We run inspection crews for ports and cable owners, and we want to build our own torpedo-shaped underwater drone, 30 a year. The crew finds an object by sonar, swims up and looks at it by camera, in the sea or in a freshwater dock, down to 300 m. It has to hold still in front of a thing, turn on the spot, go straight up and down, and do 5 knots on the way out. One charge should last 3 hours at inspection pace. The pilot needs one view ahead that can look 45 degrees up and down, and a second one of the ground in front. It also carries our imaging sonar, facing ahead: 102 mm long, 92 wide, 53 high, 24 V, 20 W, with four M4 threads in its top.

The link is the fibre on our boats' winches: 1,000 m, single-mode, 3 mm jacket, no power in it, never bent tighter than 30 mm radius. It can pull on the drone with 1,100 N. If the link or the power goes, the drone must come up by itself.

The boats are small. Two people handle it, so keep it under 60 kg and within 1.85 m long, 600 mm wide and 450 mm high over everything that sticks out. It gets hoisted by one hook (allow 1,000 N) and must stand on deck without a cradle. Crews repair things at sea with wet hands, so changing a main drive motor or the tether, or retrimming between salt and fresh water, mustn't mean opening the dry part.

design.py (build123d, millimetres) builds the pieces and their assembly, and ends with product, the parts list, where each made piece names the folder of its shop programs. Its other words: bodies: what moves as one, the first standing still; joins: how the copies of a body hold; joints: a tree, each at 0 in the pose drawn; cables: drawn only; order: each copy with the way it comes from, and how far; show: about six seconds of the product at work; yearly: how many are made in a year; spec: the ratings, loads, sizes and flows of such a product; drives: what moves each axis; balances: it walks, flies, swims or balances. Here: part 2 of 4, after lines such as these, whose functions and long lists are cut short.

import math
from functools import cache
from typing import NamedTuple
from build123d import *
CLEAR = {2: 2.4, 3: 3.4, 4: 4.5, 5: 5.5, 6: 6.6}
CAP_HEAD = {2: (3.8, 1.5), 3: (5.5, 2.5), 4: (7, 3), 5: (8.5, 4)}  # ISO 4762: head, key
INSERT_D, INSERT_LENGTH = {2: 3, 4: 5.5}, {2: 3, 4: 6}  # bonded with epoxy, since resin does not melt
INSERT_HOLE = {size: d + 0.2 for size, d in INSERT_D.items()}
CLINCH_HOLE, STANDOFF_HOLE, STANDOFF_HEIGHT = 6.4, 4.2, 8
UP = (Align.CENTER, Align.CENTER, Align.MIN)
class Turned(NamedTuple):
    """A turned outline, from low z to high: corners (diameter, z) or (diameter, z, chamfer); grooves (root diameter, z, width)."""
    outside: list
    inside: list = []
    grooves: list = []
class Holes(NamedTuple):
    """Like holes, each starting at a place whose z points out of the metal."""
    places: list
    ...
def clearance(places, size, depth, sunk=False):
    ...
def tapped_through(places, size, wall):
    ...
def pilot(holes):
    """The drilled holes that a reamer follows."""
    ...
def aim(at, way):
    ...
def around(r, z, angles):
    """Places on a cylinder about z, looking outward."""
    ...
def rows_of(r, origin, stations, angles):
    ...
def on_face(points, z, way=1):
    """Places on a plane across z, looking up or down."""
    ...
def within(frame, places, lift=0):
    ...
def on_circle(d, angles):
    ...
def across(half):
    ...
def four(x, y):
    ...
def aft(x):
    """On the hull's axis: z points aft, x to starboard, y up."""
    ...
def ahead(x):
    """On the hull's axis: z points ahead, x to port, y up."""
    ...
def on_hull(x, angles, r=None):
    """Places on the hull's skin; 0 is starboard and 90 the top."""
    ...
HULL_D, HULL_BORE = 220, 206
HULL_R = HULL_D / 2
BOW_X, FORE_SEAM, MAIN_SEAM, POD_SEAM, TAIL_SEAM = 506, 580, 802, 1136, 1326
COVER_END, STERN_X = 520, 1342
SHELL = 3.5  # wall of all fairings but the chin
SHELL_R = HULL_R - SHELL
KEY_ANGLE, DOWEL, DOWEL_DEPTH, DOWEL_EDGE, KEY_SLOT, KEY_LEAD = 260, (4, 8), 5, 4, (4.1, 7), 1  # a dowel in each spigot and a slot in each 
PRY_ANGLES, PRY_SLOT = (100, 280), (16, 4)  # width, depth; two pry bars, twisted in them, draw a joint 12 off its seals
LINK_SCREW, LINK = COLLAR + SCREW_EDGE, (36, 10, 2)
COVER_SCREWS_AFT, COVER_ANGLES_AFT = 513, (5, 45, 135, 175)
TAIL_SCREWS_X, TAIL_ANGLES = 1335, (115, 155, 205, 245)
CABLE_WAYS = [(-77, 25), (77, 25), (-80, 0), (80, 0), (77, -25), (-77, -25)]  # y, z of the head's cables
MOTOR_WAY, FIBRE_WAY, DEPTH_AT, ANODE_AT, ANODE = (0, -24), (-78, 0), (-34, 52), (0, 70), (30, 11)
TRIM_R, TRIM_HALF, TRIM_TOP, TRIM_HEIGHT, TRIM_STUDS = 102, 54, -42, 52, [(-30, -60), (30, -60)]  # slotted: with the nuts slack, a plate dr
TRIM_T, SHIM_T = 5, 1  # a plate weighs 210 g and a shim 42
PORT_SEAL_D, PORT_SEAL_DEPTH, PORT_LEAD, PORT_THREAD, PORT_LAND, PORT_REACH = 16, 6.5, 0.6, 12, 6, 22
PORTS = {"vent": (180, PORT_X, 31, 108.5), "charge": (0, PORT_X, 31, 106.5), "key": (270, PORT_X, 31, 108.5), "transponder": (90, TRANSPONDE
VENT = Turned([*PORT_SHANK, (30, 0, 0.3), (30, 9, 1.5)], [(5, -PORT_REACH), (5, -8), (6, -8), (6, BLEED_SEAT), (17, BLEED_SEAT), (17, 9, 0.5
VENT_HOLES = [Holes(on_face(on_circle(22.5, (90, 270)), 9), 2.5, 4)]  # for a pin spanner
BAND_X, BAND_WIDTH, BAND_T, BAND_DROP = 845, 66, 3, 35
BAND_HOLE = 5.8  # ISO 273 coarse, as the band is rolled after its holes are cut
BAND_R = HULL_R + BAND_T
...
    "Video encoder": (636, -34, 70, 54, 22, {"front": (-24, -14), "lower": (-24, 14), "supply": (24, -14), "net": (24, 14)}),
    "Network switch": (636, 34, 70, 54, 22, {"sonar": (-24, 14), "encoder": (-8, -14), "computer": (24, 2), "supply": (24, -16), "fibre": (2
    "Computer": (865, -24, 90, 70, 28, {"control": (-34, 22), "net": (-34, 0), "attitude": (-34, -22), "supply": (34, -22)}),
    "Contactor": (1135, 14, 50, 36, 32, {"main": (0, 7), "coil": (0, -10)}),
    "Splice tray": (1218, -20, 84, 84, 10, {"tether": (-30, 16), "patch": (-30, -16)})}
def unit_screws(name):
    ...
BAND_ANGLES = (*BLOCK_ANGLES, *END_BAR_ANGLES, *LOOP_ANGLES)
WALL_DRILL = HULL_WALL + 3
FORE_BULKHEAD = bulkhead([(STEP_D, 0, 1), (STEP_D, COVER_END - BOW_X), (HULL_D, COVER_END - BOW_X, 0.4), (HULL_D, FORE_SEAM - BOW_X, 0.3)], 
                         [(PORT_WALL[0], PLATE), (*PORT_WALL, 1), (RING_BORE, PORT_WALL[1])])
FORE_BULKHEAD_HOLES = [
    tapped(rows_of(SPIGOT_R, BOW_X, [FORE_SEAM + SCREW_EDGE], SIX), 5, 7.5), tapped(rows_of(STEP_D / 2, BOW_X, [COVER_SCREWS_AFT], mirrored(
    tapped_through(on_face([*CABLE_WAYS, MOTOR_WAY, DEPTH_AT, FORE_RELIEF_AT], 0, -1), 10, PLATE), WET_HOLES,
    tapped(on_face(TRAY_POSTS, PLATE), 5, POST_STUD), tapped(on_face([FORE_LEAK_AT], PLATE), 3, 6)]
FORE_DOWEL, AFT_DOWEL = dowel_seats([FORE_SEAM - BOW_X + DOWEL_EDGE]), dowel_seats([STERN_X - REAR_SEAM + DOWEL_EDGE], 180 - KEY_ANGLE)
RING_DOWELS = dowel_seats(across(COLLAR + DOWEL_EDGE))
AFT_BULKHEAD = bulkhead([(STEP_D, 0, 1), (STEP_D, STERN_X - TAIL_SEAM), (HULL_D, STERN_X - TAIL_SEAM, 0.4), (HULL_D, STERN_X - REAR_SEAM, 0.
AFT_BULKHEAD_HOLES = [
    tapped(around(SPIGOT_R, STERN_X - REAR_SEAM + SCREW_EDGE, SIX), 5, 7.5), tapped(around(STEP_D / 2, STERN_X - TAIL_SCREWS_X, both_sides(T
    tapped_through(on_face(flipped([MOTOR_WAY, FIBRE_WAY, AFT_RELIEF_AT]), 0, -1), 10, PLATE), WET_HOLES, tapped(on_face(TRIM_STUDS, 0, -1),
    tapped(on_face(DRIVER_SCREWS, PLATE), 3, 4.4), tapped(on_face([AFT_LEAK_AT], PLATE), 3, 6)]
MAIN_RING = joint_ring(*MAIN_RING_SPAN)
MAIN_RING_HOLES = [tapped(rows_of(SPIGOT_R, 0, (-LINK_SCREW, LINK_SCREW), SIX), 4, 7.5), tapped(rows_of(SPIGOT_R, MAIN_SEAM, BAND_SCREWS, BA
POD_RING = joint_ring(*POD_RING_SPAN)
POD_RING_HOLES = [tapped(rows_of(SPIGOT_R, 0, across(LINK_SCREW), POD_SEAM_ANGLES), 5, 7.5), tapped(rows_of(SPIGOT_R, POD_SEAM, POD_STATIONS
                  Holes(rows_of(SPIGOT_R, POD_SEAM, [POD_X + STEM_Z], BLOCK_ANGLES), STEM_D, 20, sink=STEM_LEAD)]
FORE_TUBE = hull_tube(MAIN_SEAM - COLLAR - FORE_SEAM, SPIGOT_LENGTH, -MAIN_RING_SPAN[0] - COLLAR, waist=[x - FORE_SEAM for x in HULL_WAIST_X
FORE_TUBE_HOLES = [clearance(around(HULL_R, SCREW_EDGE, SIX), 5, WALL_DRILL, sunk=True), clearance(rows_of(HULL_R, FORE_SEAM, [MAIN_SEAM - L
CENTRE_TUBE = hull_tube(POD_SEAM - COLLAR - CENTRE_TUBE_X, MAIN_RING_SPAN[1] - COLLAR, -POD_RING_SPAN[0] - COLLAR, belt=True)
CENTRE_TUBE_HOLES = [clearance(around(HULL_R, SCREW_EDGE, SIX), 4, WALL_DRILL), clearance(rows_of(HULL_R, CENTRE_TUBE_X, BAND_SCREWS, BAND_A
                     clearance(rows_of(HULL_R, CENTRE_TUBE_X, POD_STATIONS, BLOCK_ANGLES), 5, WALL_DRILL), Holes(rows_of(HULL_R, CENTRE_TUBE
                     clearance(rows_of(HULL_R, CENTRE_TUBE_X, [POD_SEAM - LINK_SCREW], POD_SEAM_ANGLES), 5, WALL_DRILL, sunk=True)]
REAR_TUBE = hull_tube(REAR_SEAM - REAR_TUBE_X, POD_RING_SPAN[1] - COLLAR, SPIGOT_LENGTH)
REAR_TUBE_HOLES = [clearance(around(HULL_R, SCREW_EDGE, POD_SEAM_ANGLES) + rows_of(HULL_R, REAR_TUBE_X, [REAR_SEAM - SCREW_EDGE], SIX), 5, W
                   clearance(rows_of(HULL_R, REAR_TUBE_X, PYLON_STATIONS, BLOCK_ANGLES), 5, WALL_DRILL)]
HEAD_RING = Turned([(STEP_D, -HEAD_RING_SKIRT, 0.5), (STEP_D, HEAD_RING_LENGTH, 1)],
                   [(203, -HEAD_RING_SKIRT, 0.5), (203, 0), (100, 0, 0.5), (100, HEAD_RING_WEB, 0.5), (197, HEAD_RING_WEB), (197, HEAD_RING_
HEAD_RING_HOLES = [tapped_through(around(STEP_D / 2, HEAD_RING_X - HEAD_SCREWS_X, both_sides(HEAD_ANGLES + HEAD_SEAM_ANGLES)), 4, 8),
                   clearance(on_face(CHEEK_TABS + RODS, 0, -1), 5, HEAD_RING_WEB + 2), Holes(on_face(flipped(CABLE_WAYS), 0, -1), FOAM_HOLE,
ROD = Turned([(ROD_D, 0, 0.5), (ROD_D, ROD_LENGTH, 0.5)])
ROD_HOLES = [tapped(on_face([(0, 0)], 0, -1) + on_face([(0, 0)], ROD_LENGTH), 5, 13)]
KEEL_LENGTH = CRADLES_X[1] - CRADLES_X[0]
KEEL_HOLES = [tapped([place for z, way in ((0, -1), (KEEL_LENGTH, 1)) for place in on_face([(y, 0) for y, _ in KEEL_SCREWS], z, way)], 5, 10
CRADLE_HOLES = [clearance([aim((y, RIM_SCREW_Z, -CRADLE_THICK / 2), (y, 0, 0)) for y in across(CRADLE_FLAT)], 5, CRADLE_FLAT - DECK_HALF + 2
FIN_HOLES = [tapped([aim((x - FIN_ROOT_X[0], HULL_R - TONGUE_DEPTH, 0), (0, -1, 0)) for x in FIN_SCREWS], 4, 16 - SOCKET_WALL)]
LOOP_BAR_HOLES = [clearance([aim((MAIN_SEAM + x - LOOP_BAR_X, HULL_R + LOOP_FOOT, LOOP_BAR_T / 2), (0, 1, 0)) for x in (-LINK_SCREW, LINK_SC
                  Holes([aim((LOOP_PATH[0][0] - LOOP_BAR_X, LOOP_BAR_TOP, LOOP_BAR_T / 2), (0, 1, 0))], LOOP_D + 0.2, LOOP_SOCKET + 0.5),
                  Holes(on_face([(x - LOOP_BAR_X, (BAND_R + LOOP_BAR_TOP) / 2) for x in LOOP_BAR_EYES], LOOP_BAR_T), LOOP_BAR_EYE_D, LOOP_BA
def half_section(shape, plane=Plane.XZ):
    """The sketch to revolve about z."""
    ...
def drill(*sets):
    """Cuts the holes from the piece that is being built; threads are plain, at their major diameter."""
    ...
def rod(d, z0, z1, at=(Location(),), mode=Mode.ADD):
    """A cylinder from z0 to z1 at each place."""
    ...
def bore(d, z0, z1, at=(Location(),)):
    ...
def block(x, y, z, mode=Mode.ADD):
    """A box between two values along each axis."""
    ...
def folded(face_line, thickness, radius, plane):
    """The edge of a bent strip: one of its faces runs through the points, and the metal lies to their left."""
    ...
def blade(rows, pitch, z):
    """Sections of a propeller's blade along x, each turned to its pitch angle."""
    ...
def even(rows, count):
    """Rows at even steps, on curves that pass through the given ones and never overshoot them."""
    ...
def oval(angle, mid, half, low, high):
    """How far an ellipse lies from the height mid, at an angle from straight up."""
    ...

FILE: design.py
def inset(row, wall, rows):
    """The row of a body that lies a wall within that of the rows."""
    near = [(other, math.sqrt(wall ** 2 - (other[0] - row[0]) ** 2)) for other in rows if abs(other[0] - row[0]) <= wall]
    return [row[0], *(way * min(way * other[k] - depth for other, depth in near) for k, way in enumerate((1, -1, 1, 1, -1, 1, 1), 1))]


def head_section(row, blend):
    """The port half of a section: the ridge's crown, the scooped cheek between the two creases, and the ridge's keel."""
    x, half, low, high, *cheek, ridge = row
    mid, lean = (low + high) / 2, math.tan(math.radians(FLANK_LEAN))
    steep = lean ** 2 + (2 * half / (high - low)) ** 2
    rise = (math.sqrt((ridge * lean) ** 2 + steep * (half ** 2 - ridge ** 2)) - ridge * lean) / steep
    crease = math.atan2(ridge + lean * rise, rise)

    def point(angle, scooped=False):
        r = oval(angle, mid, half, low, high)
        if scooped:
            floor, flank = oval(angle, mid, *cheek), ridge / (math.sin(angle) - lean * abs(math.cos(angle)))
            width = max(min(blend, (r - floor) * blend / SCOOP_BLEND, 3 * abs(flank - r) + abs(flank - floor)), 1e-6)
            r = max(floor, flank) + max(width - abs(flank - floor), 0) ** 2 / (4 * width)
        return Vector(x, -r * math.sin(angle), mid + r * math.cos(angle))

    crown, keel = ([point(start + crease * k / 8) for k in range(9)] for start in (0, math.pi - crease))
    side = [crown[-1], *(point(crease + (math.pi - 2 * crease) * (1 - math.cos(math.pi * k / 32)) / 2, True) for k in range(1, 32)), keel[0]]
    return Face(Wire([*(Edge.make_spline(points, parameters=list(range(len(points)))) for points in (crown, side, keel)), Edge.make_line(keel[-1], crown[0])]))


FACE = Pos(FACE_X, 0, FACE_Z) * Rot(0, -FACE_LEAN, 0) * ahead(0)


def face_of(side):
    return FACE * Rot(0, -side * FACE_DRAFT, 0)


@cache
def head_body(wall=0):
    """The port half of the head as one solid, or with a wall the room in it."""
    rows, dense = even(HEAD_ROWS, 48), even(HEAD_ROWS, 1500)
    with BuildPart() as body:
        loft([head_section(inset(row, wall, dense) if wall else row, SCOOP_BLEND + 1.2 * wall) for row in rows])
        split(bisect_by=Plane(face_of(-1)).offset(-wall), keep=Keep.BOTTOM)
    return body.part


def lamp_places(side=-1):
    """Where the lamps sit; y of each place runs round the front camera."""
    flip = Vector(1, -side, 1)
    places = []
    for at, way in LAMPS:
        at, way = (Vector(*(a * b for a, b in zip(v, flip))) for v in (at, way))
        places.append(Plane(origin=at, x_dir=Vector(0, at.Z - FACE_Z, -at.Y).cross(way), z_dir=way).location)
    return places


def face_tabs(side):
    return [face_of(side) * Pos(0, up) for up in FACE_TABS]


def chin_side(z):
    """Half the chin's width at a height."""
    return CHIN_HALF - (CHIN_TOP - z) * math.tan(math.radians(CHIN_DRAFT))


def chin_lugs(side):
    """Each lug's place, at the middle of its bonded face; z points out along its screw, and y down from the belly."""
    y, places = chin_side(-HULL_R) - CHIN_WALL - CHIN_GAP - CHIN_LUG[1] / 2, []
    for x in CHIN_SCREWS:
        at, normal = head_body().find_intersection_points(Axis((x, -y, CHIN_BOTTOM), (0, 0, 1)))[0]
        down = Vector(normal.X, 0, normal.Z).normalized()
        places.append(Plane(origin=Vector(x, side * y, at.Z) + down * CHIN_LUG_GAP, x_dir=down.cross(Vector(0, side, 0)), z_dir=(0, side, 0)).location)
    return places


def chin_screws():
    points = [(lug * Pos(0, CHIN_SCREW_DROP)).position for side in (-1, 1) for lug in chin_lugs(side)]
    return [aim((p.X, math.copysign(chin_side(p.Z), p.Y), p.Z), (0, p.Y, 0)) for p in points]


def screws_at(frames, points):
    return [frame * Pos(point) for frame in frames for point in points]


def tab_outline(play):
    """A tab of the starboard half (play under 0) or its notch, as seen on the face: it reaches over the seam, with a round at each root."""
    with BuildSketch() as tab:
        Circle(FACE_TAB_R + play)
        with Locations((play, 0)):
            Rectangle(2 * FACE_TAB_R, 3.6 * FACE_TAB_R, align=(Align.MAX, Align.CENTER))
        fillet([corner for corner in tab.vertices() if abs(corner.X - play) < 0.01 and abs(corner.Y) < 1.5 * FACE_TAB_R], FACE_TAB_ROOT - play)
        split(bisect_by=Plane.YZ.offset(play - 0.5))
    return tab.sketch


@cache
def head_shell():
    """The port half, trimmed at its seams and round the domes and the sonar."""
    front, rear, half = BELLY_OPENING
    with BuildPart() as shell:
        add(head_body())
        split(bisect_by=Plane.XZ.offset(SEAM_GAP / 2))
        split(bisect_by=Plane.YZ.offset(HEAD_END), keep=Keep.BOTTOM)
        add(head_body(SHELL), mode=Mode.SUBTRACT)
        bore(FRONT_OPENING, 0, DOME_R + 10, [FRONT])
        bore(LOWER_OPENING, 0, DOME_R + 10, [LOWER])
        with BuildSketch(Plane.XY.offset(CHIN_TOP)):
            with Locations((front, 0)):
                RectangleRounded(rear - front, 2 * half, TRIM_CORNER, align=(Align.MIN, Align.CENTER))
        extrude(amount=CHIN_BOTTOM - CHIN_TOP, mode=Mode.SUBTRACT)
    return shell.part


@cache
def head_blank(side):
    """A half with its tabs (starboard, 1) or their notches (port, -1), before its holes."""
    with BuildPart() as blank:
        add(head_shell().mirror(Plane.XZ) if side > 0 else head_shell())
        for tab in face_tabs(side):
            if side > 0:
                extrude(tab * tab_outline(-SEAM_GAP / 2), -SHELL)
            else:
                extrude(tab * tab_outline(SEAM_GAP / 2), 2 * SHELL, both=True, mode=Mode.SUBTRACT)
    return blank.part


def head_holes(side):
    turn = Rot(90 + 90 * side, 0, 0)
    return [clearance(within(turn, on_hull(HEAD_SCREWS_X, HEAD_ANGLES)), 4, SHELL + 1), clearance(within(turn, on_hull(HEAD_SCREWS_X, HEAD_SEAM_ANGLES)), 4, SHELL + 1, sunk=True),
            Holes(on_face([(AIR_HOLE[0], -side * AIR_HOLE[1])], max(row[3] for row in HEAD_ROWS)), WEEP_D, 10), Holes(within(Location(), lamp_places(side), 3), LAMP_HOLE, 18),
            *[clearance(face_tabs(-1), 4, SHELL + 1, sunk=True)] * (side > 0)]


def head_half(side):
    with BuildPart() as head:
        add(head_blank(side))
        drill(*head_holes(side))
    return head.part


@cache
def make_port_head():
    return head_half(-1)


@cache
def make_starboard_head():
    return head_half(1)


@cache
def make_lamp_cup():
    with BuildPart() as cup:
        revolve(half_section(LAMP_CUP), Axis.Z)
        drill(LAMP_CUP_HOLES)
    return cup.part


TAB_HOLES = tapped_through(on_face([(0, 0)], TAB_PLATE[2]), 4, TAB_PLATE[2])
LUG_HOLES = tapped_through(on_face([(0, CHIN_SCREW_DROP)], CHIN_LUG[1] / 2), 4, CHIN_LUG[1])


@cache
def make_tab_plate():
    length, width, thickness = TAB_PLATE
    with BuildPart() as plate:
        with BuildSketch():
            with Locations(((length - width) / 2, 0)):
                SlotOverall(length, width)
        extrude(amount=thickness)
        drill(TAB_HOLES)
    return plate.part


@cache
def make_chin_lug():
    length, thickness, height = CHIN_LUG
    with BuildPart() as lug:
        block(across(length / 2), (-thickness, height), across(thickness / 2))
        split(bisect_by=Plane.ZX.rotated((CHIN_LUG_SLOPE, 0, 0)))
        drill(LUG_HOLES)
    return lug.part


def chin_plan(z, wall=0):
    """The outline at a height, with a broad bevel on each side of the window."""
    along, aside = CHIN_BEVEL
    corners = [(CHIN_X - CHIN_BOW, 0), (CHIN_X, CHIN_HALF - aside), (CHIN_X + along, CHIN_HALF), (2 * CHIN_END, CHIN_HALF)]
    with BuildSketch(Plane.XY.offset(z)) as plan:
        Polygon(*[(x, -y) for x, y in corners], *corners[:0:-1], align=None)
        for (x, _), radius in zip(corners, CHIN_RADII):
            fillet(plan.vertices().filter_by_position(Axis.X, x - 0.01, x + 0.01), radius)
        offset(amount=chin_side(z) - CHIN_HALF - wall, kind=Kind.INTERSECTION)
    return plan.sketch


@cache
def chin_body(wall=0):
    """The tub as it is formed, or with a wall the room in it."""
    slope, top = math.atan2(CHIN_TOP - CHIN_BOTTOM, CHIN_END - CHIN_HEEL), CHIN_TOP + CHIN_WALL + wall
    heel = CHIN_HEEL - wall * math.tan(slope / 2)
    with BuildPart() as body:
        with BuildSketch(Plane.XZ) as side:
            Polygon((0, top), (0, CHIN_BOTTOM + wall), (heel, CHIN_BOTTOM + wall), (heel + (top - CHIN_BOTTOM - wall) / math.tan(slope), top), align=None)
            fillet(side.vertices().sort_by_distance((CHIN_HEEL, CHIN_BOTTOM))[0], CHIN_HEEL_R - wall)
        extrude(amount=HULL_R, both=True)
        extrude(chin_plan(top + 1, wall), HULL_D / 1.5, dir=(0, 0, -1), taper=CHIN_DRAFT, mode=Mode.INTERSECT)
        floor = [face for face in body.faces() if face.normal_at().Z < -0.1]
        fillet([edge for face in floor for edge in face.edges() if sum(edge in other.edges() for other in floor) == 1 and edge.bounding_box().min.Z < top - 1], CHIN_EDGE_R - wall)
    return body.part


def chin_holes():
    return clearance(chin_screws(), 4, CHIN_WALL + 0.5, sunk=True), Holes(on_face([(DRAIN_X, 0)], CHIN_BOTTOM, -1), WEEP_D, CHIN_WALL + 1)


@cache
def chin_blank():
    """The tub, trimmed to the belly and round the sonar's face."""
    belly, outside, room = Pos(0, 0, -CHIN_GAP) * head_body(), chin_body(), chin_body(CHIN_WALL)
    side, sill = CHIN_WINDOW
    with BuildPart() as chin:
        add(outside)
        add(room, mode=Mode.SUBTRACT)
        with BuildSketch(Plane.YZ.offset(CHIN_X - CHIN_BOW - 1)):
            with Locations((0, sill)):
                RectangleRounded(2 * side, HULL_R, TRIM_CORNER, align=(Align.CENTER, Align.MIN))
        extrude(amount=2 * CHIN_BEVEL[0], mode=Mode.SUBTRACT)
        split(bisect_by=Plane.XZ)
        add(belly, mode=Mode.SUBTRACT)
        mirror(about=Plane.XZ)
    return chin.part


@cache
def chin_core():
    """What the seam round the chin's front leaves standing; it runs out as the saw leaves it."""
    plan = Pos(0, 0, -CHIN_SEAM_Z) * chin_plan(CHIN_SEAM_Z, CHIN_SEAM)
    with BuildSketch() as core:
        add(plan)
        with Locations((CHIN_SEAM_END, 0)):
            Rectangle(2 * CHIN_END, HULL_D, align=(Align.MIN, Align.CENTER))
        fillet([corner for corner in core.vertices() if abs(corner.X - CHIN_SEAM_END) < 0.01 and abs(corner.Y) < CHIN_HALF], CHIN_SEAM_SAW / 2 + 1)
    return core.sketch


@cache
def make_chin_pod():
    with BuildPart() as chin:
        add(chin_blank())
        with BuildSketch(Plane.XY.offset(CHIN_SEAM_Z)):
            Rectangle(2 * CHIN_SEAM_END, HULL_D)
            add(chin_core(), mode=Mode.SUBTRACT)
        extrude(amount=-CHIN_SEAM, mode=Mode.SUBTRACT)
        drill(*chin_holes())
    return chin.part


@cache
def make_head_ring():
    with BuildPart() as ring:
        revolve(half_section(HEAD_RING), Axis.Z)
        drill(*HEAD_RING_HOLES)
    return ring.part


@cache
def make_head_rod():
    with BuildPart() as stay:
        revolve(half_section(ROD), Axis.Z)
        drill(*ROD_HOLES)
    return stay.part


COMPASS_SEAT, CHIN_TRIM = ahead(HEAD_PLATE_X) * Pos(0, COMPASS_Z), ahead(CHIN_TRIM_X) * Pos(0, -CHIN_TRIM_DROP)


@cache
def make_head_plate():
    ear_y, ear_z, flange = RODS[2][0] + 10, RODS[2][1] + 10, CHIN_TRIM_X - SHEET_T
    outline = [(SHELF_HALF, CHIN_BOTTOM), (SHELF_HALF, -ear_z - 20), (ear_y, -ear_z), (ear_y, 20 - ear_z), (CHEEK_Y, 20 - ear_z), (CHEEK_Y, ear_z - 20), (ear_y, ear_z - 20), (ear_y, ear_z), (BRACKET_HALF, BRACKET_TOP)]
    edge = [(HEAD_PLATE_X, BRACKET_TOP), (HEAD_PLATE_X, SONAR_TOP), (flange, SONAR_TOP), (flange, TRIM_STUDS[0][1] - CHIN_TRIM_DROP - 12)]
    with BuildPart() as plate:
        extrude(folded(edge, SHEET_T, SHEET_BEND, Plane.XZ), ear_y + 1, both=True)
        with BuildSketch(Plane.YZ):
            Polygon(*outline, *[(-y, z) for y, z in outline[::-1]], align=None)
            with Locations(*RODS, *BRACKET_UPPER, *BRACKET_LOWER):
                Circle(CLEAR[5] / 2, mode=Mode.SUBTRACT)
        extrude(amount=HEAD_END, mode=Mode.INTERSECT)
        drill(clearance(on_face(SONAR_SCREWS, SONAR_TOP + SHEET_T), 4, SHEET_T + 1))
        bore(CLEAR[3], -SHEET_T - 1, 1, screws_at([COMPASS_SEAT], COMPASS_SCREWS))
        bore(CLINCH_HOLE, -1, SHEET_T + 1, screws_at([CHIN_TRIM], TRIM_STUDS))
    return plate.part


@cache
def make_camera_bracket():
    front_x, seat = FRONT_EYE[0] - CUP_BACK, (LOWER * Pos(0, 0, CUP_BACK)).position
    height = lambda x: seat.Z - (x - seat.X) * math.tan(math.radians(90 - LOWER_EYE_DIP))
    backs = [eye * Pos(0, 0, CUP_BACK) for eye in (FRONT, LOWER)]
    with BuildPart() as bracket:
        extrude(folded([(front_x, BRACKET_TOP), (front_x, height(front_x)), (HEAD_PLATE_X, height(HEAD_PLATE_X)), (HEAD_PLATE_X, BRACKET_TAB_TOP)], SHEET_T, SHEET_BEND, Plane.XZ), BRACKET_HALF, both=True)
        bore(22, -SHEET_T - 1, 1, backs)
        bore(CLEAR[4], -SHEET_T - 1, 1, screws_at(backs, CUP_SCREWS))
        bore(CLINCH_HOLE, -1, SHEET_T + 1, screws_at([aft(front_x)], BRACKET_UPPER) + screws_at([aft(HEAD_PLATE_X - SHEET_T)], BRACKET_LOWER))
    return bracket.part


@cache
def make_spacer():
    with BuildPart() as spacer:
        rod(SPACER_D, 0, SPACER_LENGTH)
        bore(SPACER_D - 2 * SPACER_WALL, 0, SPACER_LENGTH)
    return spacer.part


HEAD_FOAM_HOLES = [*RODS, *CABLE_WAYS, *CHEEK_TABS]  # the last let a key reach the ring's screws


def foam_slab(radius, thickness, holes, flat, centre=0):
    """A disc that is cut off below flat."""
    with BuildPart() as foam:
        with BuildSketch():
            with Locations((0, centre)):
                Circle(radius)
            with Locations((0, flat)):
                Rectangle(2 * HULL_D, HULL_D, align=(Align.CENTER, Align.MAX), mode=Mode.SUBTRACT)
            with Locations(*holes):
                Circle(FOAM_HOLE / 2, mode=Mode.SUBTRACT)
        extrude(amount=thickness)
    return foam.part


@cache
def make_head_foam():
    return foam_slab(FOAM_R, FOAM_T, HEAD_FOAM_HOLES, FOAM_FLAT)


@cache
def make_ring_foam():
    return foam_slab(RING_FOAM_R, RING_FOAM_T, HEAD_FOAM_HOLES, FOAM_FLAT)


@cache
def make_crown_foam():
    return foam_slab(CROWN_FOAM_R, CROWN_FOAM_T, BRACKET_UPPER, CROWN_FOAM_FLAT, CROWN_FOAM_Z)


@cache
def make_camera_cup():
    mean, width, depth = DOME_SEAL
    with BuildPart() as cup:
        revolve(half_section(CUP), Axis.Z)
        with BuildSketch(Plane.XY.offset(-DOME_FLANGE_T)):
            Circle((mean + width) / 2)
            Circle((mean - width) / 2, mode=Mode.SUBTRACT)
        extrude(amount=-depth, mode=Mode.SUBTRACT)
        drill(*CUP_HOLES, DOME_HOLES)
    return cup.part


@cache
def make_dome_ring():
    with BuildPart() as ring:
        with BuildSketch():
            Circle(DOME_FLANGE_D / 2)
            Circle(DOME_R + 0.5, mode=Mode.SUBTRACT)
            with Locations(*DOME_SCREWS):
                Circle(CLEAR[3] / 2, mode=Mode.SUBTRACT)
        extrude(amount=DOME_RING_T)
    return ring.part


TILT = Rot(0, 90, 0)  # z along the tilt axis, toward the servo
YOKE_SEAT = Holes([aim((-YOKE_OUT, 0, 0), (-1, 0, 0))], TILT_BEARING[1] + 0.03, TILT_BEARING[2])
SERVO_SCREWS = [Pos(YOKE_OUT, 0, z) * TILT for z in SERVO_EARS]


def camera_foot():
    """The foot by which yoke and post stand in their cups."""
    with BuildSketch(Plane.XY.offset(CUP_FLOOR)) as foot:
        SlotCenterToCenter(2 * YOKE_SCREWS[1][1], 12, rotation=90)
        RectangleRounded(2 * YOKE_OUT, 26, 2)
        Circle(7, mode=Mode.SUBTRACT)
        with Locations(*YOKE_SCREWS):
            Circle(CLEAR[3] / 2, mode=Mode.SUBTRACT)
    return foot.sketch


@cache
def make_tilt_yoke():
    inner = CRADLE_HALF + YOKE_GAP
    with BuildPart() as yoke:
        extrude(camera_foot(), YOKE_FOOT)
        block((inner, YOKE_OUT), across(8), (CUP_FLOOR + 1, 12))
        block((-YOKE_OUT, -inner), across(7), (CUP_FLOOR + 1, 0))
        rod(14, -YOKE_OUT, -inner, [TILT])
        drill(YOKE_SEAT)
        bore(5.9, -YOKE_OUT, 0, [TILT])
        block((inner - 1, YOKE_OUT + 1), across(SERVO[1] / 2 + PRINT_PLAY), (SERVO_NOSE - SERVO[2] - PRINT_PLAY, SERVO_NOSE + PRINT_PLAY), Mode.SUBTRACT)
        bore(INSERT_HOLE[2], -YOKE_T - 0.2, 1, SERVO_SCREWS)
    return yoke.part


@cache
def make_camera_cradle():
    with BuildPart() as cradle:
        block(across(CRADLE_HALF), across(CAMERA_SIDE / 2), (CAMERA_BACK - CRADLE_T, 5))
        block(across(CAMERA_SIDE / 2 + PRINT_PLAY), across(CAMERA_SIDE), (CAMERA_BACK, 6), Mode.SUBTRACT)
        bore(8, CAMERA_BACK - CRADLE_T, CAMERA_BACK)
        bore(CLEAR[2], CAMERA_BACK - CRADLE_T, CAMERA_BACK, screws_at([Location()], CAMERA_SCREWS))
        bore(3.04, -CRADLE_HALF, 0, [TILT])
        with BuildSketch(Plane.YZ):
            Circle(SERVO_SPLINE / 2 + 0.03)
            Rectangle(SERVO_SPLINE - 0.94, 2 * SERVO_SPLINE, mode=Mode.INTERSECT)
        extrude(amount=CRADLE_HALF, mode=Mode.SUBTRACT)
    return cradle.part


@cache
def make_camera_post():
    with BuildPart() as post:
        extrude(camera_foot(), YOKE_FOOT)
        block(across(CRADLE_HALF + 1), across(CAMERA_SIDE / 2), (CUP_FLOOR + 1, CAMERA_BACK))
        block(across(CAMERA_SIDE / 2), across(CAMERA_SIDE / 2), (CUP_FLOOR, CAMERA_BACK - CRADLE_T), Mode.SUBTRACT)
        bore(8, CAMERA_BACK - CRADLE_T, CAMERA_BACK)
        bore(CLEAR[2], CAMERA_BACK - CRADLE_T, CAMERA_BACK, screws_at([Location()], CAMERA_SCREWS))
    return post.part


# ---------------------------------------------------------------- tunnels and their covers
@cache
def make_tunnel_cheek():
    """x runs from the bulkhead's face, y outboard."""
    web = CHEEK_Y + SHEET_T
    with BuildPart() as cheek:
        extrude(folded([(SHEET_T, CHEEK_FOOT), (SHEET_T, web), (CHEEK_LENGTH, web), (CHEEK_LENGTH, CHEEK_TAB)][::-1], SHEET_T, SHEET_BEND, Plane.XY), CHEEK_HALF, both=True)
        block((-1, 14), (CHEEK_Y - 1, CHEEK_FOOT + 1), across(CHEEK_NOTCH), Mode.SUBTRACT)
        bore(CLEAR[5], -1, SHEET_T + 1, screws_at([aft(0)], CHEEK_FEET[1:3]))
        bore(CLINCH_HOLE, -SHEET_T - 1, 1, screws_at([aft(CHEEK_LENGTH)], CHEEK_TABS[1:3]))
        drill(clearance([aim((TUNNEL_OFFSET + x, web, 0), (0, 1, 0)) for x in LINER_SCREWS], 4, SHEET_T + 1))
        drill(Holes([aim((TUNNEL_OFFSET + x, web, z), (0, 1, 0)) for x, z in four(26, 34)], 36, SHEET_T + 1))
    return cheek.part


LINER_INSERTS = [aim((x, side * CHEEK_Y, 0), (0, side, 0)) for x in LINER_SCREWS for side in (-1, 1)]


@cache
def make_tunnel_liner():
    """z is upright, and x points to the bulkhead."""
    foot, outer = TUNNEL_MOTOR_Z[0], TUNNEL_R + LINER_WALL
    with BuildPart() as liner:
        with BuildSketch(Plane.XZ):
            with BuildLine():
                Polyline((MOUTH_R, HULL_R + 1), (MOUTH_RIM_R, HULL_R + 1), (MOUTH_RIM_R, MOUTH_Z + 8), (outer, MOUTH_Z), (outer, 0), (TUNNEL_R, 0), (TUNNEL_R, MOUTH_Z))
                TangentArc((TUNNEL_R, MOUTH_Z), (MOUTH_R, HULL_R + 1), tangent=(0, 1))
            make_face()
            mirror(about=Plane.XZ)
        revolve(axis=Axis.Z)
        rod(HULL_D, -HULL_R, HULL_R, [aft(0)], Mode.INTERSECT)
        with BuildSketch():
            Rectangle(2 * LINER_SCREWS[1] + 16, 2 * CHEEK_Y)
            Circle(TUNNEL_R + 1, mode=Mode.SUBTRACT)
        extrude(amount=7, both=True)
        rod(TUNNEL_MOTOR_D, foot - MOUNT_T, foot)
        for angle in (60, 180, 300):
            with BuildSketch(Plane.YZ.rotated((0, 0, angle)).offset(TUNNEL_MOTOR_D / 2 - 3)):
                with Locations((0, foot - 9)):
                    SlotOverall(17, 4, rotation=90)
            extrude(amount=TUNNEL_R - TUNNEL_MOTOR_D / 2 + 4)
        bore(CLEAR[3], foot - MOUNT_T, foot, screws_at([Location()], MOUNT_SCREWS))
        bore(8, TUNNEL_R - 2, outer + 1, [aim((0, *MOTOR_WAY), (1, 0, 0))])
        bore(INSERT_HOLE[4], -INSERT_LENGTH[4] - 0.5, 0, LINER_INSERTS)
    return liner.part


@cache
def tunnel_propeller():
    _, base, top = TUNNEL_MOTOR_Z
    with BuildPart() as one:
        loft(blade(TUNNEL_BLADE, TUNNEL_PITCH, 4))
        rod(2 * TUNNEL_PROP_R, base, top, [Rot(0, 0, 180)], Mode.INTERSECT)
    with BuildPart() as propeller:
        rod(TUNNEL_ROTOR_D + 6, base + 2, top + TUNNEL_HUB_TOP)
        fillet(propeller.edges().sort_by(Axis.Z)[-1], 6)
        with PolarLocations(0, 4):
            add(one.part)
        bore(TUNNEL_ROTOR_D + 0.4, base, top)
        bore(CLEAR[3], top, top + TUNNEL_HUB_TOP, screws_at([Location()], ROTOR_SCREWS))
    return propeller.part


@cache
def make_fore_propeller():
    return tunnel_propeller()


@cache
def make_aft_propeller():
    return mirror(tunnel_propeller(), Plane.XZ)


def cover_screws(side):
    return on_hull(COVER_SCREWS_AFT, [side * a for a in COVER_ANGLES_AFT])


def lap_screws(y):
    return [aim((x, side * y, 0), (0, side, 0)) for x in LAP_SCREWS for side in (-1, 1)]

def cover(side):
    """Half of the tube round the fore tunnel: 1 above the axis, -1 below."""
    with BuildPart() as half:
        rod(HULL_D, HEAD_END + SEAM_GAP, COVER_END - SEAM_GAP, [aft(0)])
        bore(2 * SHELL_R, HEAD_END, COVER_END, [aft(0)])
        block((0, COVER_END), across(HULL_D), (side * SEAM_GAP / 2, -side * HULL_D), Mode.SUBTRACT)
        bore(2 * MOUTH_HOLE_R, -HULL_D, HULL_D, [Pos(TUNNELS[0], 0)])
        drill(clearance(cover_screws(side), 4, SHELL + 1))
    return half.part


@cache
def make_upper_cover():
    with BuildPart() as upper:
        add(cover(1))
        block(LAP_X, across(SHELL_R), (0, LAP_DROP), Mode.SUBTRACT)
        with BuildSketch(Plane.YZ.offset(LAP_X[0])):
            Polygon((SHELL_R, -LAP_DROP), (HULL_R + LAP_PROUD, -LAP_DROP), (HULL_R + LAP_PROUD, 6), (SHELL_R + 0.2, 26), (SHELL_R + 0.2, 1), (SHELL_R, 1), align=None)
            mirror(about=Plane.YZ)
        extrude(amount=LAP_X[1] - LAP_X[0])
        drill(clearance(lap_screws(HULL_R + LAP_PROUD), 4, SHELL + 2))
    return upper.part


@cache
def make_lower_cover():
    with BuildPart() as lower:
        add(cover(-1))
        block((HEAD_END, LAP_X[1] + SEAM_GAP), across(HULL_D), (-LAP_DROP - SEAM_GAP, 1), Mode.SUBTRACT)
        for side in (-1, 1):
            block((HEAD_END + HEAD_RING_SKIRT + 1, LAP_X[1] - 1), (side * SHELL_R, side * (SHELL_R - INSERT_LENGTH[4] - 1)), (-LAP_DROP - 10, 7))
        bore(INSERT_HOLE[4], -INSERT_LENGTH[4] - 2, 0, lap_screws(SHELL_R))
    return lower.part


# ---------------------------------------------------------------- pressure hull
def port_place(name):
    """On the spot face of a port in the fore bulkhead, in that piece's coordinates."""
    angle, x, _, r = PORTS[name]
    return around(r, x - BOW_X, [angle])[0]


@cache
def make_fore_bulkhead():
    with BuildPart() as bow:
        revolve(half_section(FORE_BULKHEAD), Axis.Z)
        drill(*FORE_BULKHEAD_HOLES, FORE_DOWEL)
        for name, (_, _, spot_face, _) in PORTS.items():
            bore(spot_face, 0, 10, [port_place(name)])
            drill(Holes([port_place(name)], PORT_SEAL_D, PORT_SEAL_DEPTH, sink=PORT_SEAL_D + 2 * PORT_LEAD))
            bore(PORT_THREAD, -PORT_REACH - 4, 0, [port_place(name)])
    return bow.part


@cache
def make_aft_bulkhead():
    with BuildPart() as stern:
        revolve(half_section(AFT_BULKHEAD), Axis.Z)
        drill(*AFT_BULKHEAD_HOLES, AFT_DOWEL)
    return stern.part


def tube_with_slots(shape, holes):
    """Each end has its key slot, with a lead-in, and two pry slots."""
    (key, key_depth), (pry, pry_depth) = KEY_SLOT, PRY_SLOT
    key_side, pry_side = [(key / 2 + KEY_LEAD, 0), (key / 2, KEY_LEAD), (key / 2, key_depth)], [(pry / 2, 0), (pry / 2, pry_depth)]
    with BuildPart() as tube:
        revolve(half_section(shape), Axis.Z)
        drill(*holes)
        for end, way in ((0, 1), (shape.outside[-1][1], -1)):
            for angle, side in ((KEY_ANGLE, key_side), *((angle, pry_side) for angle in PRY_ANGLES)):
                with BuildSketch(Plane.YZ.rotated((0, 0, angle)).offset(HULL_R)):
                    Polygon(*[(hand * u, end + way * v) for hand in (1, -1) for u, v in side[::hand]][::way], align=None)
                extrude(amount=WALL_DRILL, both=True, mode=Mode.SUBTRACT)
    return tube.part


@cache
def make_fore_tube():
    return tube_with_slots(FORE_TUBE, FORE_TUBE_HOLES)


@cache
def make_centre_tube():
    return tube_with_slots(CENTRE_TUBE, CENTRE_TUBE_HOLES)


@cache
def make_rear_tube():
    return tube_with_slots(REAR_TUBE, REAR_TUBE_HOLES)


@cache
def make_main_ring():
    with BuildPart() as ring:
        revolve(half_section(MAIN_RING), Axis.Z)
        drill(*MAIN_RING_HOLES, RING_DOWELS)
    return ring.part


@cache
def make_pod_ring():
    with BuildPart() as ring:
        revolve(half_section(POD_RING), Axis.Z)
        drill(*POD_RING_HOLES, RING_DOWELS)
    return ring.part


@cache
def make_vent_plug():
    with BuildPart() as plug:
        revolve(half_section(VENT), Axis.Z)
        drill(*VENT_HOLES)
    return plug.part


def trim_weight(thickness):
    with BuildPart() as plate:
        with BuildSketch() as outline:
            Circle(TRIM_R)
            with Locations((0, TRIM_TOP)):
                Rectangle(2 * TRIM_HALF, TRIM_HEIGHT, align=(Align.CENTER, Align.MAX), mode=Mode.INTERSECT)
            fillet(outline.vertices(), 4)
            with Locations(*[(x, y + TRIM_R / 2) for x, y in TRIM_STUDS]):
                SlotCenterToCenter(TRIM_R, CLEAR[5], rotation=90, mode=Mode.SUBTRACT)
        extrude(amount=thickness)
    return plate.part


@cache
def make_trim_plate():
    return trim_weight(TRIM_T)


@cache
def make_trim_shim():
    return trim_weight(SHIM_T)


@cache
def make_seam_link():
    length, width, thickness = LINK
    with BuildPart() as link:
        with BuildSketch():
            SlotOverall(length, width)
            with GridLocations(2 * LINK_SCREW, 0, 2, 1):
                Circle(CLEAR[4] / 2, mode=Mode.SUBTRACT)
        extrude(amount=thickness)
    return link.part


# ---------------------------------------------------------------- band
@cache
def make_band():
    with BuildPart() as band:
        with BuildSketch(Plane.XZ.rotated((0, 0, -BAND_DROP))):
            with Locations((HULL_R, 0)):
                Rectangle(BAND_T, BAND_WIDTH, align=Align.MIN)
        revolve(axis=Axis.Z, revolution_arc=180 + 2 * BAND_DROP)
        drill(Holes(rows_of(BAND_R, BAND_X, BAND_SCREWS, BAND_ANGLES), BAND_HOLE, BAND_T + 1))
    return band.part


BAND_HOLES = [(x - BAND_X - BAND_WIDTH / 2, 0) for x in BAND_SCREWS]


@cache
def make_band_block():
    """z = 0 touches the band's crown."""
    with BuildPart() as pad:
        with BuildSketch(Plane.XY.offset(BLOCK_T)):
            RectangleRounded(BAND_WIDTH, BLOCK_HEIGHT, 3)
            with Locations(*BAND_HOLES):
                Circle(CLEAR[5] / 2, mode=Mode.SUBTRACT)
        extrude(amount=-2 * BLOCK_T)
        bore(2 * BAND_R, -BAND_WIDTH, BAND_WIDTH, [Pos(0, 0, -BAND_R) * aft(0)])
    return pad.part


@cache
def make_band_end_bar():
    length, width, thickness = END_BAR
    with BuildPart() as bar:
        with BuildSketch():
            RectangleRounded(length, width, 2)
            with Locations(*BAND_HOLES):
                Circle(CLEAR[5] / 2, mode=Mode.SUBTRACT)
        extrude(amount=thickness)
    return bar.part


@cache
def make_loop_bar():
    """x runs aft from its front end, y up from the hull's axis."""
    band, end = BAND_X - LOOP_BAR_X, LOOP_BAR_END - LOOP_BAR_X
    with BuildPart() as bar:
        with BuildSketch() as side:
            Polygon((0, HULL_R), (band - 22, HULL_R), (band - 16, BAND_R), (end, BAND_R), (end, LOOP_BAR_TOP), (band, LOOP_BAR_TOP), (band - 18, HULL_R + LOOP_FOOT), (0, HULL_R + LOOP_FOOT), align=None)
            fillet(side.vertices().filter_by_position(Axis.Y, BAND_R + 1, HULL_D), 3)
        extrude(amount=LOOP_BAR_T)
        drill(*LOOP_BAR_HOLES)
    return bar.part


@cache
def make_lifting_loop():
    with BuildPart() as loop:
        with BuildLine(Plane.XZ) as path:
            FilletPolyline(*[(x - LOOP_PATH[0][0], z - LOOP_PATH[0][1]) for x, z in LOOP_PATH], radius=LOOP_BEND)
        with BuildSketch():
            Circle(LOOP_D / 2)
        sweep(path=path.line)
    return loop.part


# ---------------------------------------------------------------- side pods
def nose_arcs():
    """(radius, z) where the tip's arc meets the flank's, and where that meets the barrel."""
    tip, flank = POD_NOSE_RADII
    sine = (flank - POD_D / 2) / (flank - tip)
    cosine = math.sqrt(1 - sine ** 2)
    return (tip * sine, tip * (1 - cosine)), (POD_D / 2, tip + (flank - tip) * cosine)


@cache
def make_pod_nose():
    joint, barrel = nose_arcs()
    inboard = lambda z: around(POD_FLAT, z, [180])
    with BuildPart() as nose:
        with BuildSketch(Plane.XZ):
            with BuildLine():
                tip = TangentArc((0, 0), joint, tangent=(1, 0))
                TangentArc(joint, barrel, tangent=tip % 1)
                Polyline(barrel, *[(d / 2, z) for d, z in NOSE_WAIST], (0, CAN_Z), (0, 0))
            make_face()
        revolve(axis=Axis.Z)
        revolve(half_section(NOSE_SPIGOT), Axis.Z)
        with BuildSketch(Plane.XY.offset(NOSE_END)):
            Circle(WIRE_WAY[0] + CHANNEL_WIDTH / 2)
            Circle(WIRE_WAY[0] - CHANNEL_WIDTH / 2, mode=Mode.SUBTRACT)
        extrude(amount=-CHANNEL_DEPTH, mode=Mode.SUBTRACT)
        block((-POD_FLAT, -POD_D), across(POD_D), (0, CAN_Z + 1), Mode.SUBTRACT)
        drill(*NOSE_HOLES, Holes(inboard(STEM_Z), STEM_D, STEM_END + 2, sink=STEM_LEAD), Holes(inboard(STEM_Z), STEM_DRILL, STEM_DRILL_DEPTH))
        drill(pilot(NOSE_DOWELS), NOSE_DOWELS)
        for z in POD_SCREWS:
            drill(clearance(inboard(z), 5, POD_D), Holes(around(POD_D / 2, z, [0]), COUNTERBORE, POD_D / 2 - POD_SCREW_SEAT))
    return nose.part


@cache
def make_motor_can():
    with BuildPart() as can:
        revolve(half_section(CAN), Axis.Z)
        drill(*CAN_HOLES)
    return can.part


@cache
def make_motor_shaft():
    with BuildPart() as shaft:
        revolve(half_section(SHAFT), Axis.Z)
        drill(*SHAFT_HOLES)
    return shaft.part


@cache
def make_bearing_keeper():
    with BuildPart() as keeper:
        rod(CUP_SEAT_D - 0.4, 0, KEEPER_T)
        bore(18, 0, KEEPER_T)
    return keeper.part


@cache
def make_barrier_cup():
    with BuildPart() as cup:
        revolve(half_section(BARRIER), Axis.Z)
        drill(*BARRIER_HOLES)
    return cup.part


@cache
def make_cable_stem():
    with BuildPart() as stem:
        revolve(half_section(STEM), Axis.Z)
    return stem.part


def pylon_edges():
    """The leading and the trailing edge, each from root to tip."""
    return [((root, PYLON_TOE), (tip, PYLON_SPAN)) for root, tip in zip(PYLON_ROOT, PYLON_TIP)]


@cache
def make_pylon():
    """x runs aft from the pod's nose, y outboard from the hull's skin."""
    lead, trail = [[Vector(*a) + (Vector(*b) - Vector(*a)) * k for k in (-0.8, 1.1)] for a, b in pylon_edges()]
    outboard = lambda x, y: [aim((x, y, 0), (0, 1, 0))]
    with BuildPart() as pylon:
        with BuildSketch():
            Polygon(*[(p.X, p.Y) for p in (lead[0], trail[0], trail[1], lead[1])], align=None)
        extrude(amount=PYLON_T / 2, both=True)
        fillet([edge for edge in pylon.edges() if min(abs((edge % 0).X), abs((edge % 0).Y)) > 0.1], PYLON_EDGE_R)
        block(PYLON_ROOT, (-2, PYLON_SPAN), across(PYLON_T), Mode.INTERSECT)
        bore(HULL_D, -HULL_D, HULL_D, [Pos(0, -HULL_R) * aft(0)])
        bore(STEM_WAY, -1, PYLON_SPAN, outboard(STEM_Z, 0))
        drill(pilot(PYLON_DOWELS), PYLON_DOWELS)
        for x in POD_SCREWS + PYLON_SCREWS:
            bore(CLEAR[5], -1, PYLON_SPAN, outboard(x, 0))
        for x in PYLON_SCREWS:
            bore(COUNTERBORE, PYLON_SCREW_SEAT, PYLON_SPAN, outboard(x, 0))
    return pylon.part


@cache
def make_duct():
    (front, rear), (flare, inner, outer), lip_r = DUCT_Z, DUCT_EXIT, DUCT_BORE_R + 2 * DUCT_LIP
    lip = [(DUCT_BORE_R, front + DUCT_LIP), (DUCT_BORE_R + DUCT_LIP, front), (lip_r, front + DUCT_LIP)]
    with BuildPart() as duct:
        with BuildSketch(Plane.XZ):
            with BuildLine():
                ThreePointArc(*lip)
                Polyline(lip[2], (lip_r, DUCT_TAPER[0]), (DUCT_R, DUCT_TAPER[1]), (DUCT_R, rear - flare), (outer, rear), (inner, rear), (DUCT_BORE_R, rear - flare), lip[0])
            make_face()
        revolve(axis=Axis.Z)
        drill(*DUCT_HOLES)
    return duct.part


@cache
def strut_gap():
    """What lies between two struts, seen from astern."""
    with BuildSketch() as gap:
        with Locations((STRUT_T / 2, STRUT_T / 2)):
            Rectangle(DUCT_BORE_R + 10, DUCT_BORE_R + 10, align=Align.MIN)
        Circle(POD_D / 2, mode=Mode.SUBTRACT)
        fillet(gap.vertices().sort_by_distance((0, 0))[:2], STRUT_ROOT_R)
    return gap.sketch


@cache
def make_duct_carrier():
    gap = strut_gap()
    with BuildPart() as carrier:
        revolve(half_section(CARRIER), Axis.Z)
        with BuildSketch(Plane.XY.offset(STRUT_FOOT)):
            with PolarLocations(0, 4):
                add(gap)
        extrude(amount=STRUT_TIP[1] - STRUT_FOOT, mode=Mode.SUBTRACT)
        drill(*CARRIER_HOLES)
    return carrier.part


@cache
def make_spike():
    with BuildPart() as spike:
        revolve(half_section(SPIKE), Axis.Z)
        bore(2 * DUCT_R, 0, SPIKE.outside[-1][1], [Pos(-SPIKE_X, 0)])
        drill(SPIKE_HOLES)
    return spike.part


@cache
def make_port_propeller():
    """Left-handed; the starboard one is its mirror image."""
    tail = (HUB_TAIL_D / 2, AXLE_Z[1])
    with BuildPart() as one:
        loft(blade(PROP_BLADE, -PROP_PITCH, PROP_Z))
        rod(2 * PROP_R, *DUCT_Z, [Rot(0, 0, 180)], Mode.INTERSECT)
    with BuildPart() as propeller:
        with BuildSketch(Plane.XZ):
            with BuildLine():
                Polyline(tail, (0, AXLE_Z[1]), (0, MAGNET_Z[0]), (HUB_D / 2, MAGNET_Z[0]), (HUB_D / 2, MAGNET_Z[1] + 3))
                TangentArc((HUB_D / 2, MAGNET_Z[1] + 3), tail, tangent=(0, 1))
            make_face()
        revolve(axis=Axis.Z)
        with PolarLocations(0, 4):
            add(one.part)
        bore(OUTER_MAGNET[1] + 0.2, *MAGNET_Z)
        bore(BARRIER_D + 2, MAGNET_Z[1], AXLE_Z[0])
        bore(HUB_BORE, *AXLE_Z)
        drill(HUB_SEATS)
    return propeller.part


@cache
def make_starboard_propeller():
    return mirror(make_port_propeller(), Plane.XZ)


# ---------------------------------------------------------------- tail
def fin_place(angle):
    """x runs aft from the fin's toe, y out from the hull's axis."""
    return Pos(FIN_ROOT_X[0], 0, 0) * Rot(angle, 0, 0)


@cache
def make_fin():
    toe, centre = FIN_ROOT_X[0], TAIL_CENTRE - FIN_ROOT_X[0]
    heel = Vector(FIN_ROOT_X[1] - toe, math.sqrt(HULL_R ** 2 - (FIN_ROOT_X[1] - TAIL_CENTRE) ** 2))
    lead, trail = Vector(FIN_TIP_X[0] - toe, FIN_TIP), Vector(FIN_TIP_X[1] - toe, FIN_TIP)
    roots = [root + (root - tip) * 0.2 for root, tip in ((Vector(0, HULL_R), lead), (heel, trail))]
    with BuildPart() as fin:
        with BuildSketch() as outline:
            Polygon(*[(p.X, p.Y) for p in (*roots, trail, lead)], align=None)
            fillet(outline.vertices().sort_by_distance(lead)[0], FIN_NOSE_R)
            fillet(outline.vertices().sort_by_distance(trail)[0], FIN_CORNER_R)
        extrude(amount=FIN_T / 2, both=True)
        fillet([edge for edge in fin.edges() if abs((edge % 0).Z) < 0.1 and edge.bounding_box().max.Y > HULL_R], FIN_EDGE_R)
        with BuildSketch() as hull:
            with Locations((centre, 0)):
                Circle(HULL_R)
                Rectangle(2 * centre, HULL_D, align=(Align.MAX, Align.CENTER))
            with Locations((TONGUE_X[0] - toe, HULL_R - TONGUE_DEPTH)):
                Rectangle(TONGUE_X[1] - TONGUE_X[0], HULL_R, align=Align.MIN, mode=Mode.SUBTRACT)
            fillet(hull.vertices().filter_by_position(Axis.X, TONGUE_X[0] - toe - 1, TONGUE_X[1] - toe + 1), 3)
        extrude(amount=FIN_T, both=True, mode=Mode.SUBTRACT)
        drill(*FIN_HOLES)
    return fin.part


def tail_body(r, start):
    with BuildPart() as body:
        with BuildSketch():
            with BuildLine():
                Polyline((TAIL_CENTRE + r, 0), (start, 0), (start, r), (TAIL_CENTRE, r))
                TangentArc((TAIL_CENTRE, r), (TAIL_CENTRE + r, 0), tangent=(1, 0))
            make_face()
        revolve(axis=Axis.X)
    return body.part


TAIL_CLAMPS = [aim((TAIL_CLAMP[0], 0, side * TAIL_CLAMP[1]), (0, -1, 0)) for side in (1, -1)]


def socket_places(r):
    return [Rot(angle, 0, 0) * aim((x, r, 0), (0, -1, 0)) for angle in DIAGONALS[1:3] for x in FIN_SCREWS]


@cache
def make_tail_shell():
    """The port half; the starboard half is the same piece, upside down."""
    floor, middle, length = HULL_R - TONGUE_DEPTH, sum(TONGUE_X) / 2, TONGUE_X[1] - TONGUE_X[0]
    sockets = [Rot(angle, 0, 0) * Pos(middle, 0) * Rot(-90, 0, 0) for angle in DIAGONALS[1:3]]
    with BuildPart() as ribs:
        rod(HULL_D, 0, TAIL_RIB_T, [aft(x) for x in TAIL_RIBS])
        bore(2 * TAIL_RIB_R, TAIL_SEAM, TAIL_CENTRE, [aft(0)])
        rod(HULL_D, 0, TAIL_FRAME_T, [aft(TAIL_FRAME_X)])
        bore(2 * TAIL_FRAME_R, 0, TAIL_FRAME_T, [aft(TAIL_FRAME_X)])
    with BuildPart() as room:
        add(tail_body(SHELL_R, TAIL_SEAM - 1))
        add(ribs.part, mode=Mode.SUBTRACT)
        rod(13, -1, HULL_R, TAIL_CLAMPS, Mode.SUBTRACT)
        with Locations(*[place * Pos(0, 0, floor - SOCKET_WALL) for place in sockets]):
            Box(length + 6 + 2 * SOCKET_WALL, FIN_T + 2 * SOCKET_WALL, HULL_R, align=UP, mode=Mode.SUBTRACT)
    with BuildPart() as tail:
        add(tail_body(HULL_R, TAIL_SEAM + SEAM_GAP))
        add(room.part, mode=Mode.SUBTRACT)
        block((0, 2 * TAIL_CENTRE), (0, HULL_D), across(HULL_D), Mode.SUBTRACT)
        with Locations(*[place * Pos(0, 0, floor) for place in sockets]):
            Box(length + 6.4, FIN_T + 2 * SOCKET_PLAY, HULL_R, align=UP, mode=Mode.SUBTRACT)
        bore(CLEAR[4], -SOCKET_WALL - 1, 1, socket_places(floor - SOCKET_WALL))
        bore(2 * MOUTH_HOLE_R, -HULL_D, HULL_D, [Pos(TUNNELS[1], 0)])
        bore(FAIRLEAD_D + 1, 0, HULL_D, [aft(TAIL_CENTRE)])
        bore(CLEAR[4], 0, 6, TAIL_CLAMPS[:1])
        bore(8, 6, HULL_R, TAIL_CLAMPS[:1])
        bore(INSERT_HOLE[4], 0, INSERT_LENGTH[4] + 2, TAIL_CLAMPS[1:])
        drill(clearance(on_hull(TAIL_SCREWS_X, TAIL_ANGLES), 4, SHELL + 1, sunk=True))
    return tail.part


def notched_disc(radius):
    """The section of a foam slab in the tail."""
    y, z, width = SOCKET_NOTCH
    with BuildSketch() as disc:
        Circle(radius)
        with Locations(*four(y + HULL_R / 2, z)):
            SlotCenterToCenter(HULL_R, width, mode=Mode.SUBTRACT)
        with Locations(*CHEEK_TABS):
            Circle(TAIL_FOAM_HOLE / 2, mode=Mode.SUBTRACT)
    return disc.sketch


def rebate(radius):
    """What is stepped down at the rear of a slab in the tail."""
    with BuildSketch(Plane.XY.offset(TAIL_FOAM_T)) as ring:
        Circle(HULL_R)
        Circle(radius, mode=Mode.SUBTRACT)
    return ring.sketch


@cache
def make_tail_foam():
    with BuildPart() as foam:
        with BuildSketch():
            add(notched_disc(TAIL_FOAM_R))
            with Locations((-HULL_R / 2, 0)):
                SlotCenterToCenter(HULL_R, TAIL_FOAM_SLOT, mode=Mode.SUBTRACT)
        extrude(amount=TAIL_FOAM_T)
        extrude(rebate(FRAME_REBATE[0]), -FRAME_REBATE[1], mode=Mode.SUBTRACT)
    return foam.part


@cache
def make_stern_foam():
    recess, depth = STERN_FOAM_RECESS
    with BuildPart() as foam:
        extrude(notched_disc(STERN_FOAM_R), TAIL_FOAM_T)
        extrude(rebate(STERN_FOAM_STEP[0]), -STERN_FOAM_STEP[1], mode=Mode.SUBTRACT)
        bore(STERN_FOAM_HOLE, 0, TAIL_FOAM_T)
        bore(recess, TAIL_FOAM_T - depth, TAIL_FOAM_T)
    return foam.part


def tip_boss():
    radius, half, _ = TIP_FOAM_BOSS
    with BuildSketch() as boss:
        Circle(radius)
        Rectangle(HULL_D, 2 * half, mode=Mode.INTERSECT)
    return boss.sketch


@cache
def make_tip_foam():
    length = TIP_FOAM_T + TIP_FOAM_BOSS[2]
    with BuildPart() as foam:
        rod(2 * TIP_FOAM_R, 0, TIP_FOAM_T)
        extrude(tip_boss(), length)
        bore(TIP_FOAM_HOLE, 0, length)
        bore(TAIL_FOAM_HOLE, 0, length, on_face(CHEEK_TABS, 0))
    return foam.part


@cache
def make_side_foam():
    with BuildPart() as foam:
        with BuildSketch():
            Polygon(*SIDE_FOAM, align=None)
        extrude(amount=SIDE_FOAM_LENGTH / 2, both=True)
    return foam.part


@cache
def make_anchor_plate():
    with BuildPart() as plate:
        with BuildSketch():
            RectangleRounded(*ANCHOR_PLATE, 9)
            Circle(ANCHOR_THREAD / 2 + 0.25, mode=Mode.SUBTRACT)
            with Locations(*CHEEK_TABS):
                Circle(CLEAR[5] / 2, mode=Mode.SUBTRACT)
            with Locations(*TETHER_SCREWS):
                Circle(CLEAR[4] / 2, mode=Mode.SUBTRACT)
        extrude(amount=ANCHOR_PLATE_T)
    return plate.part


@cache
def make_tether_anchor():
    with BuildPart() as anchor:
        revolve(half_section(ANCHOR), Axis.Z)
    return anchor.part

@cache
def make_tether_fairlead():
    rim = FAIRLEAD_D / 2 + 1
    fall = math.sqrt(FIBRE_BEND ** 2 - (rim - FAIRLEAD_MOUTH / 2) ** 2)
    with BuildPart() as fairlead:
        revolve(half_section(FAIRLEAD), Axis.Z)
        with BuildSketch(Plane.XZ):
            with BuildLine():
                flare = TangentArc((FAIRLEAD_THROAT / 2, FAIRLEAD_FLARE), (rim, FAIRLEAD_FLARE + fall), tangent=(0, 1))
                Polyline(flare @ 1, (rim, FAIRLEAD_BLANK + 1), (0, FAIRLEAD_BLANK + 1), (0, FAIRLEAD_FLARE), flare @ 0)
            make_face()
        revolve(axis=Axis.Z, mode=Mode.SUBTRACT)
        drill(FAIRLEAD_THREAD, *FAIRLEAD_HOLES)
    return fairlead.part


# ---------------------------------------------------------------- tray and boards
STANDOFFS = [(x + u, y + v) for (x, y), holes in ((CONTROL_AT, CONTROL_HOLES), (POWER_AT, POWER_HOLES)) for u, v in holes]
UNIT_SCREWS = [(UNITS[name][0] + x, UNITS[name][1] + y) for name in UNITS for x, y in unit_screws(name)]
RIM_SCREWS = [aim((x + way * CRADLE_THICK / 2, y, RIM_SCREW_Z), (0, y, 0)) for x, way in zip(CRADLES_X, (-1, 1)) for y in across(DECK_HALF)]


@cache
def make_deck():
    front, rear = DECK_X
    under = DECK_TOP - DECK_T
    with BuildPart() as deck:
        extrude(folded([(-DECK_HALF, DECK_RIM), (-DECK_HALF, under), (DECK_HALF, under), (DECK_HALF, DECK_RIM)], DECK_T, DECK_BEND, Plane.YZ.offset(front)), rear - front, dir=(1, 0, 0))
        with BuildSketch(Plane.XY.offset(under)):
            for points, d in (([GROMMET_AT], GROMMET[0]), (STANDOFFS, STANDOFF_HOLE), (UNIT_SCREWS, CLEAR[3])):
                with Locations(*points):
                    Circle(d / 2)
        extrude(amount=DECK_T, mode=Mode.SUBTRACT)
        bore(CLINCH_HOLE, -DECK_T - 1, 1, RIM_SCREWS)
    return deck.part


def battery_section(play):
    with BuildSketch() as section:
        with Locations((0, BATTERY_TOP - BATTERY[2] / 2)):
            RectangleRounded(BATTERY[1] + 2 * play, BATTERY[2] + 2 * play, BATTERY_R + play)
    return section.sketch


def cradle_window():
    """The deck and the cables pass through it; two lugs stand into it for the upper posts."""
    under, (relief, drop) = DECK_TOP - DECK_T, WINDOW_RELIEF
    with BuildSketch() as window:
        Circle(WINDOW_R)
        with Locations((0, under)):
            Rectangle(2 * (DECK_HALF + PRINT_PLAY), HULL_D, align=(Align.CENTER, Align.MIN), mode=Mode.INTERSECT)
        with Locations(*TRAY_POSTS[:2]):
            Circle(LUG_R, mode=Mode.SUBTRACT)
        fillet(window.vertices(), WINDOW_CORNER)
        with Locations((0, under - drop)):
            RectangleRounded(2 * relief, 4 * WINDOW_CORNER, WINDOW_CORNER, align=(Align.CENTER, Align.MIN))
    return window.sketch


@cache
def make_battery_cradle():
    """z = 0 is the face toward the battery."""
    with BuildPart() as cradle:
        revolve(half_section(Turned([(2 * CRADLE_R, -CRADLE_THICK, CRADLE_BEVEL), (2 * CRADLE_R, 0, CRADLE_BEVEL)])), Axis.Z)
        block(across(CRADLE_FLAT), across(HULL_R), (-CRADLE_THICK, 0), Mode.INTERSECT)
        extrude(cradle_window(), -CRADLE_THICK, mode=Mode.SUBTRACT)
        extrude(battery_section(BATTERY_PLAY), -CRADLE_POCKET, mode=Mode.SUBTRACT)
        bore(2 * LIMBER_R, -CRADLE_THICK, 0, [Pos(0, -CRADLE_R)])
        bore(CLEAR[5], -CRADLE_THICK, 0, on_face(KEEL_SCREWS + TRAY_POSTS, 0))
        drill(*CRADLE_HOLES)
    return cradle.part


@cache
def make_keel_bar():
    with BuildPart() as keel:
        Box(*KEEL, KEEL_LENGTH, align=UP)
        drill(*KEEL_HOLES)
    return keel.part


BOARD_CORNER, BOARD_HOLE = 4, 3.2


def bare_board(size, holes):
    with BuildPart() as board:
        with BuildSketch():
            RectangleRounded(*size, BOARD_CORNER)
            with Locations(*holes):
                Circle(BOARD_HOLE / 2, mode=Mode.SUBTRACT)
        extrude(amount=BOARD_T)
    return board.part


@cache
def make_control_board():
    return bare_board(CONTROL_SIZE, CONTROL_HOLES)


@cache
def make_power_board():
    with BuildPart() as board:
        add(bare_board(POWER_SIZE, POWER_HOLES))
        bore(FUSE_PEG, 0, BOARD_T, [Pos(*FUSE_AT)])
    return board.part


@cache
def make_driver_board():
    return bare_board(DRIVER_SIZE, DRIVER_HOLES)


# ---------------------------------------------------------------- bought pieces
def hexagon(flats, z0, z1, mode=Mode.ADD):
    extrude(Plane.XY.offset(z0) * Face(Wire.make_polygon(on_circle(flats / math.cos(math.pi / 6), range(0, 360, 60)))), z1 - z0, dir=(0, 0, 1), mode=mode)


@cache
def make_cap_screw(size, length):
    head, key = CAP_HEAD[size]
    with BuildPart() as screw:
        revolve(half_section(Turned([(size, -length, 0.12 * size), (size, 0), (head, 0), (head, size, 0.1 * size)])), Axis.Z)
        hexagon(key, 0.45 * size, size, Mode.SUBTRACT)
    return screw.part
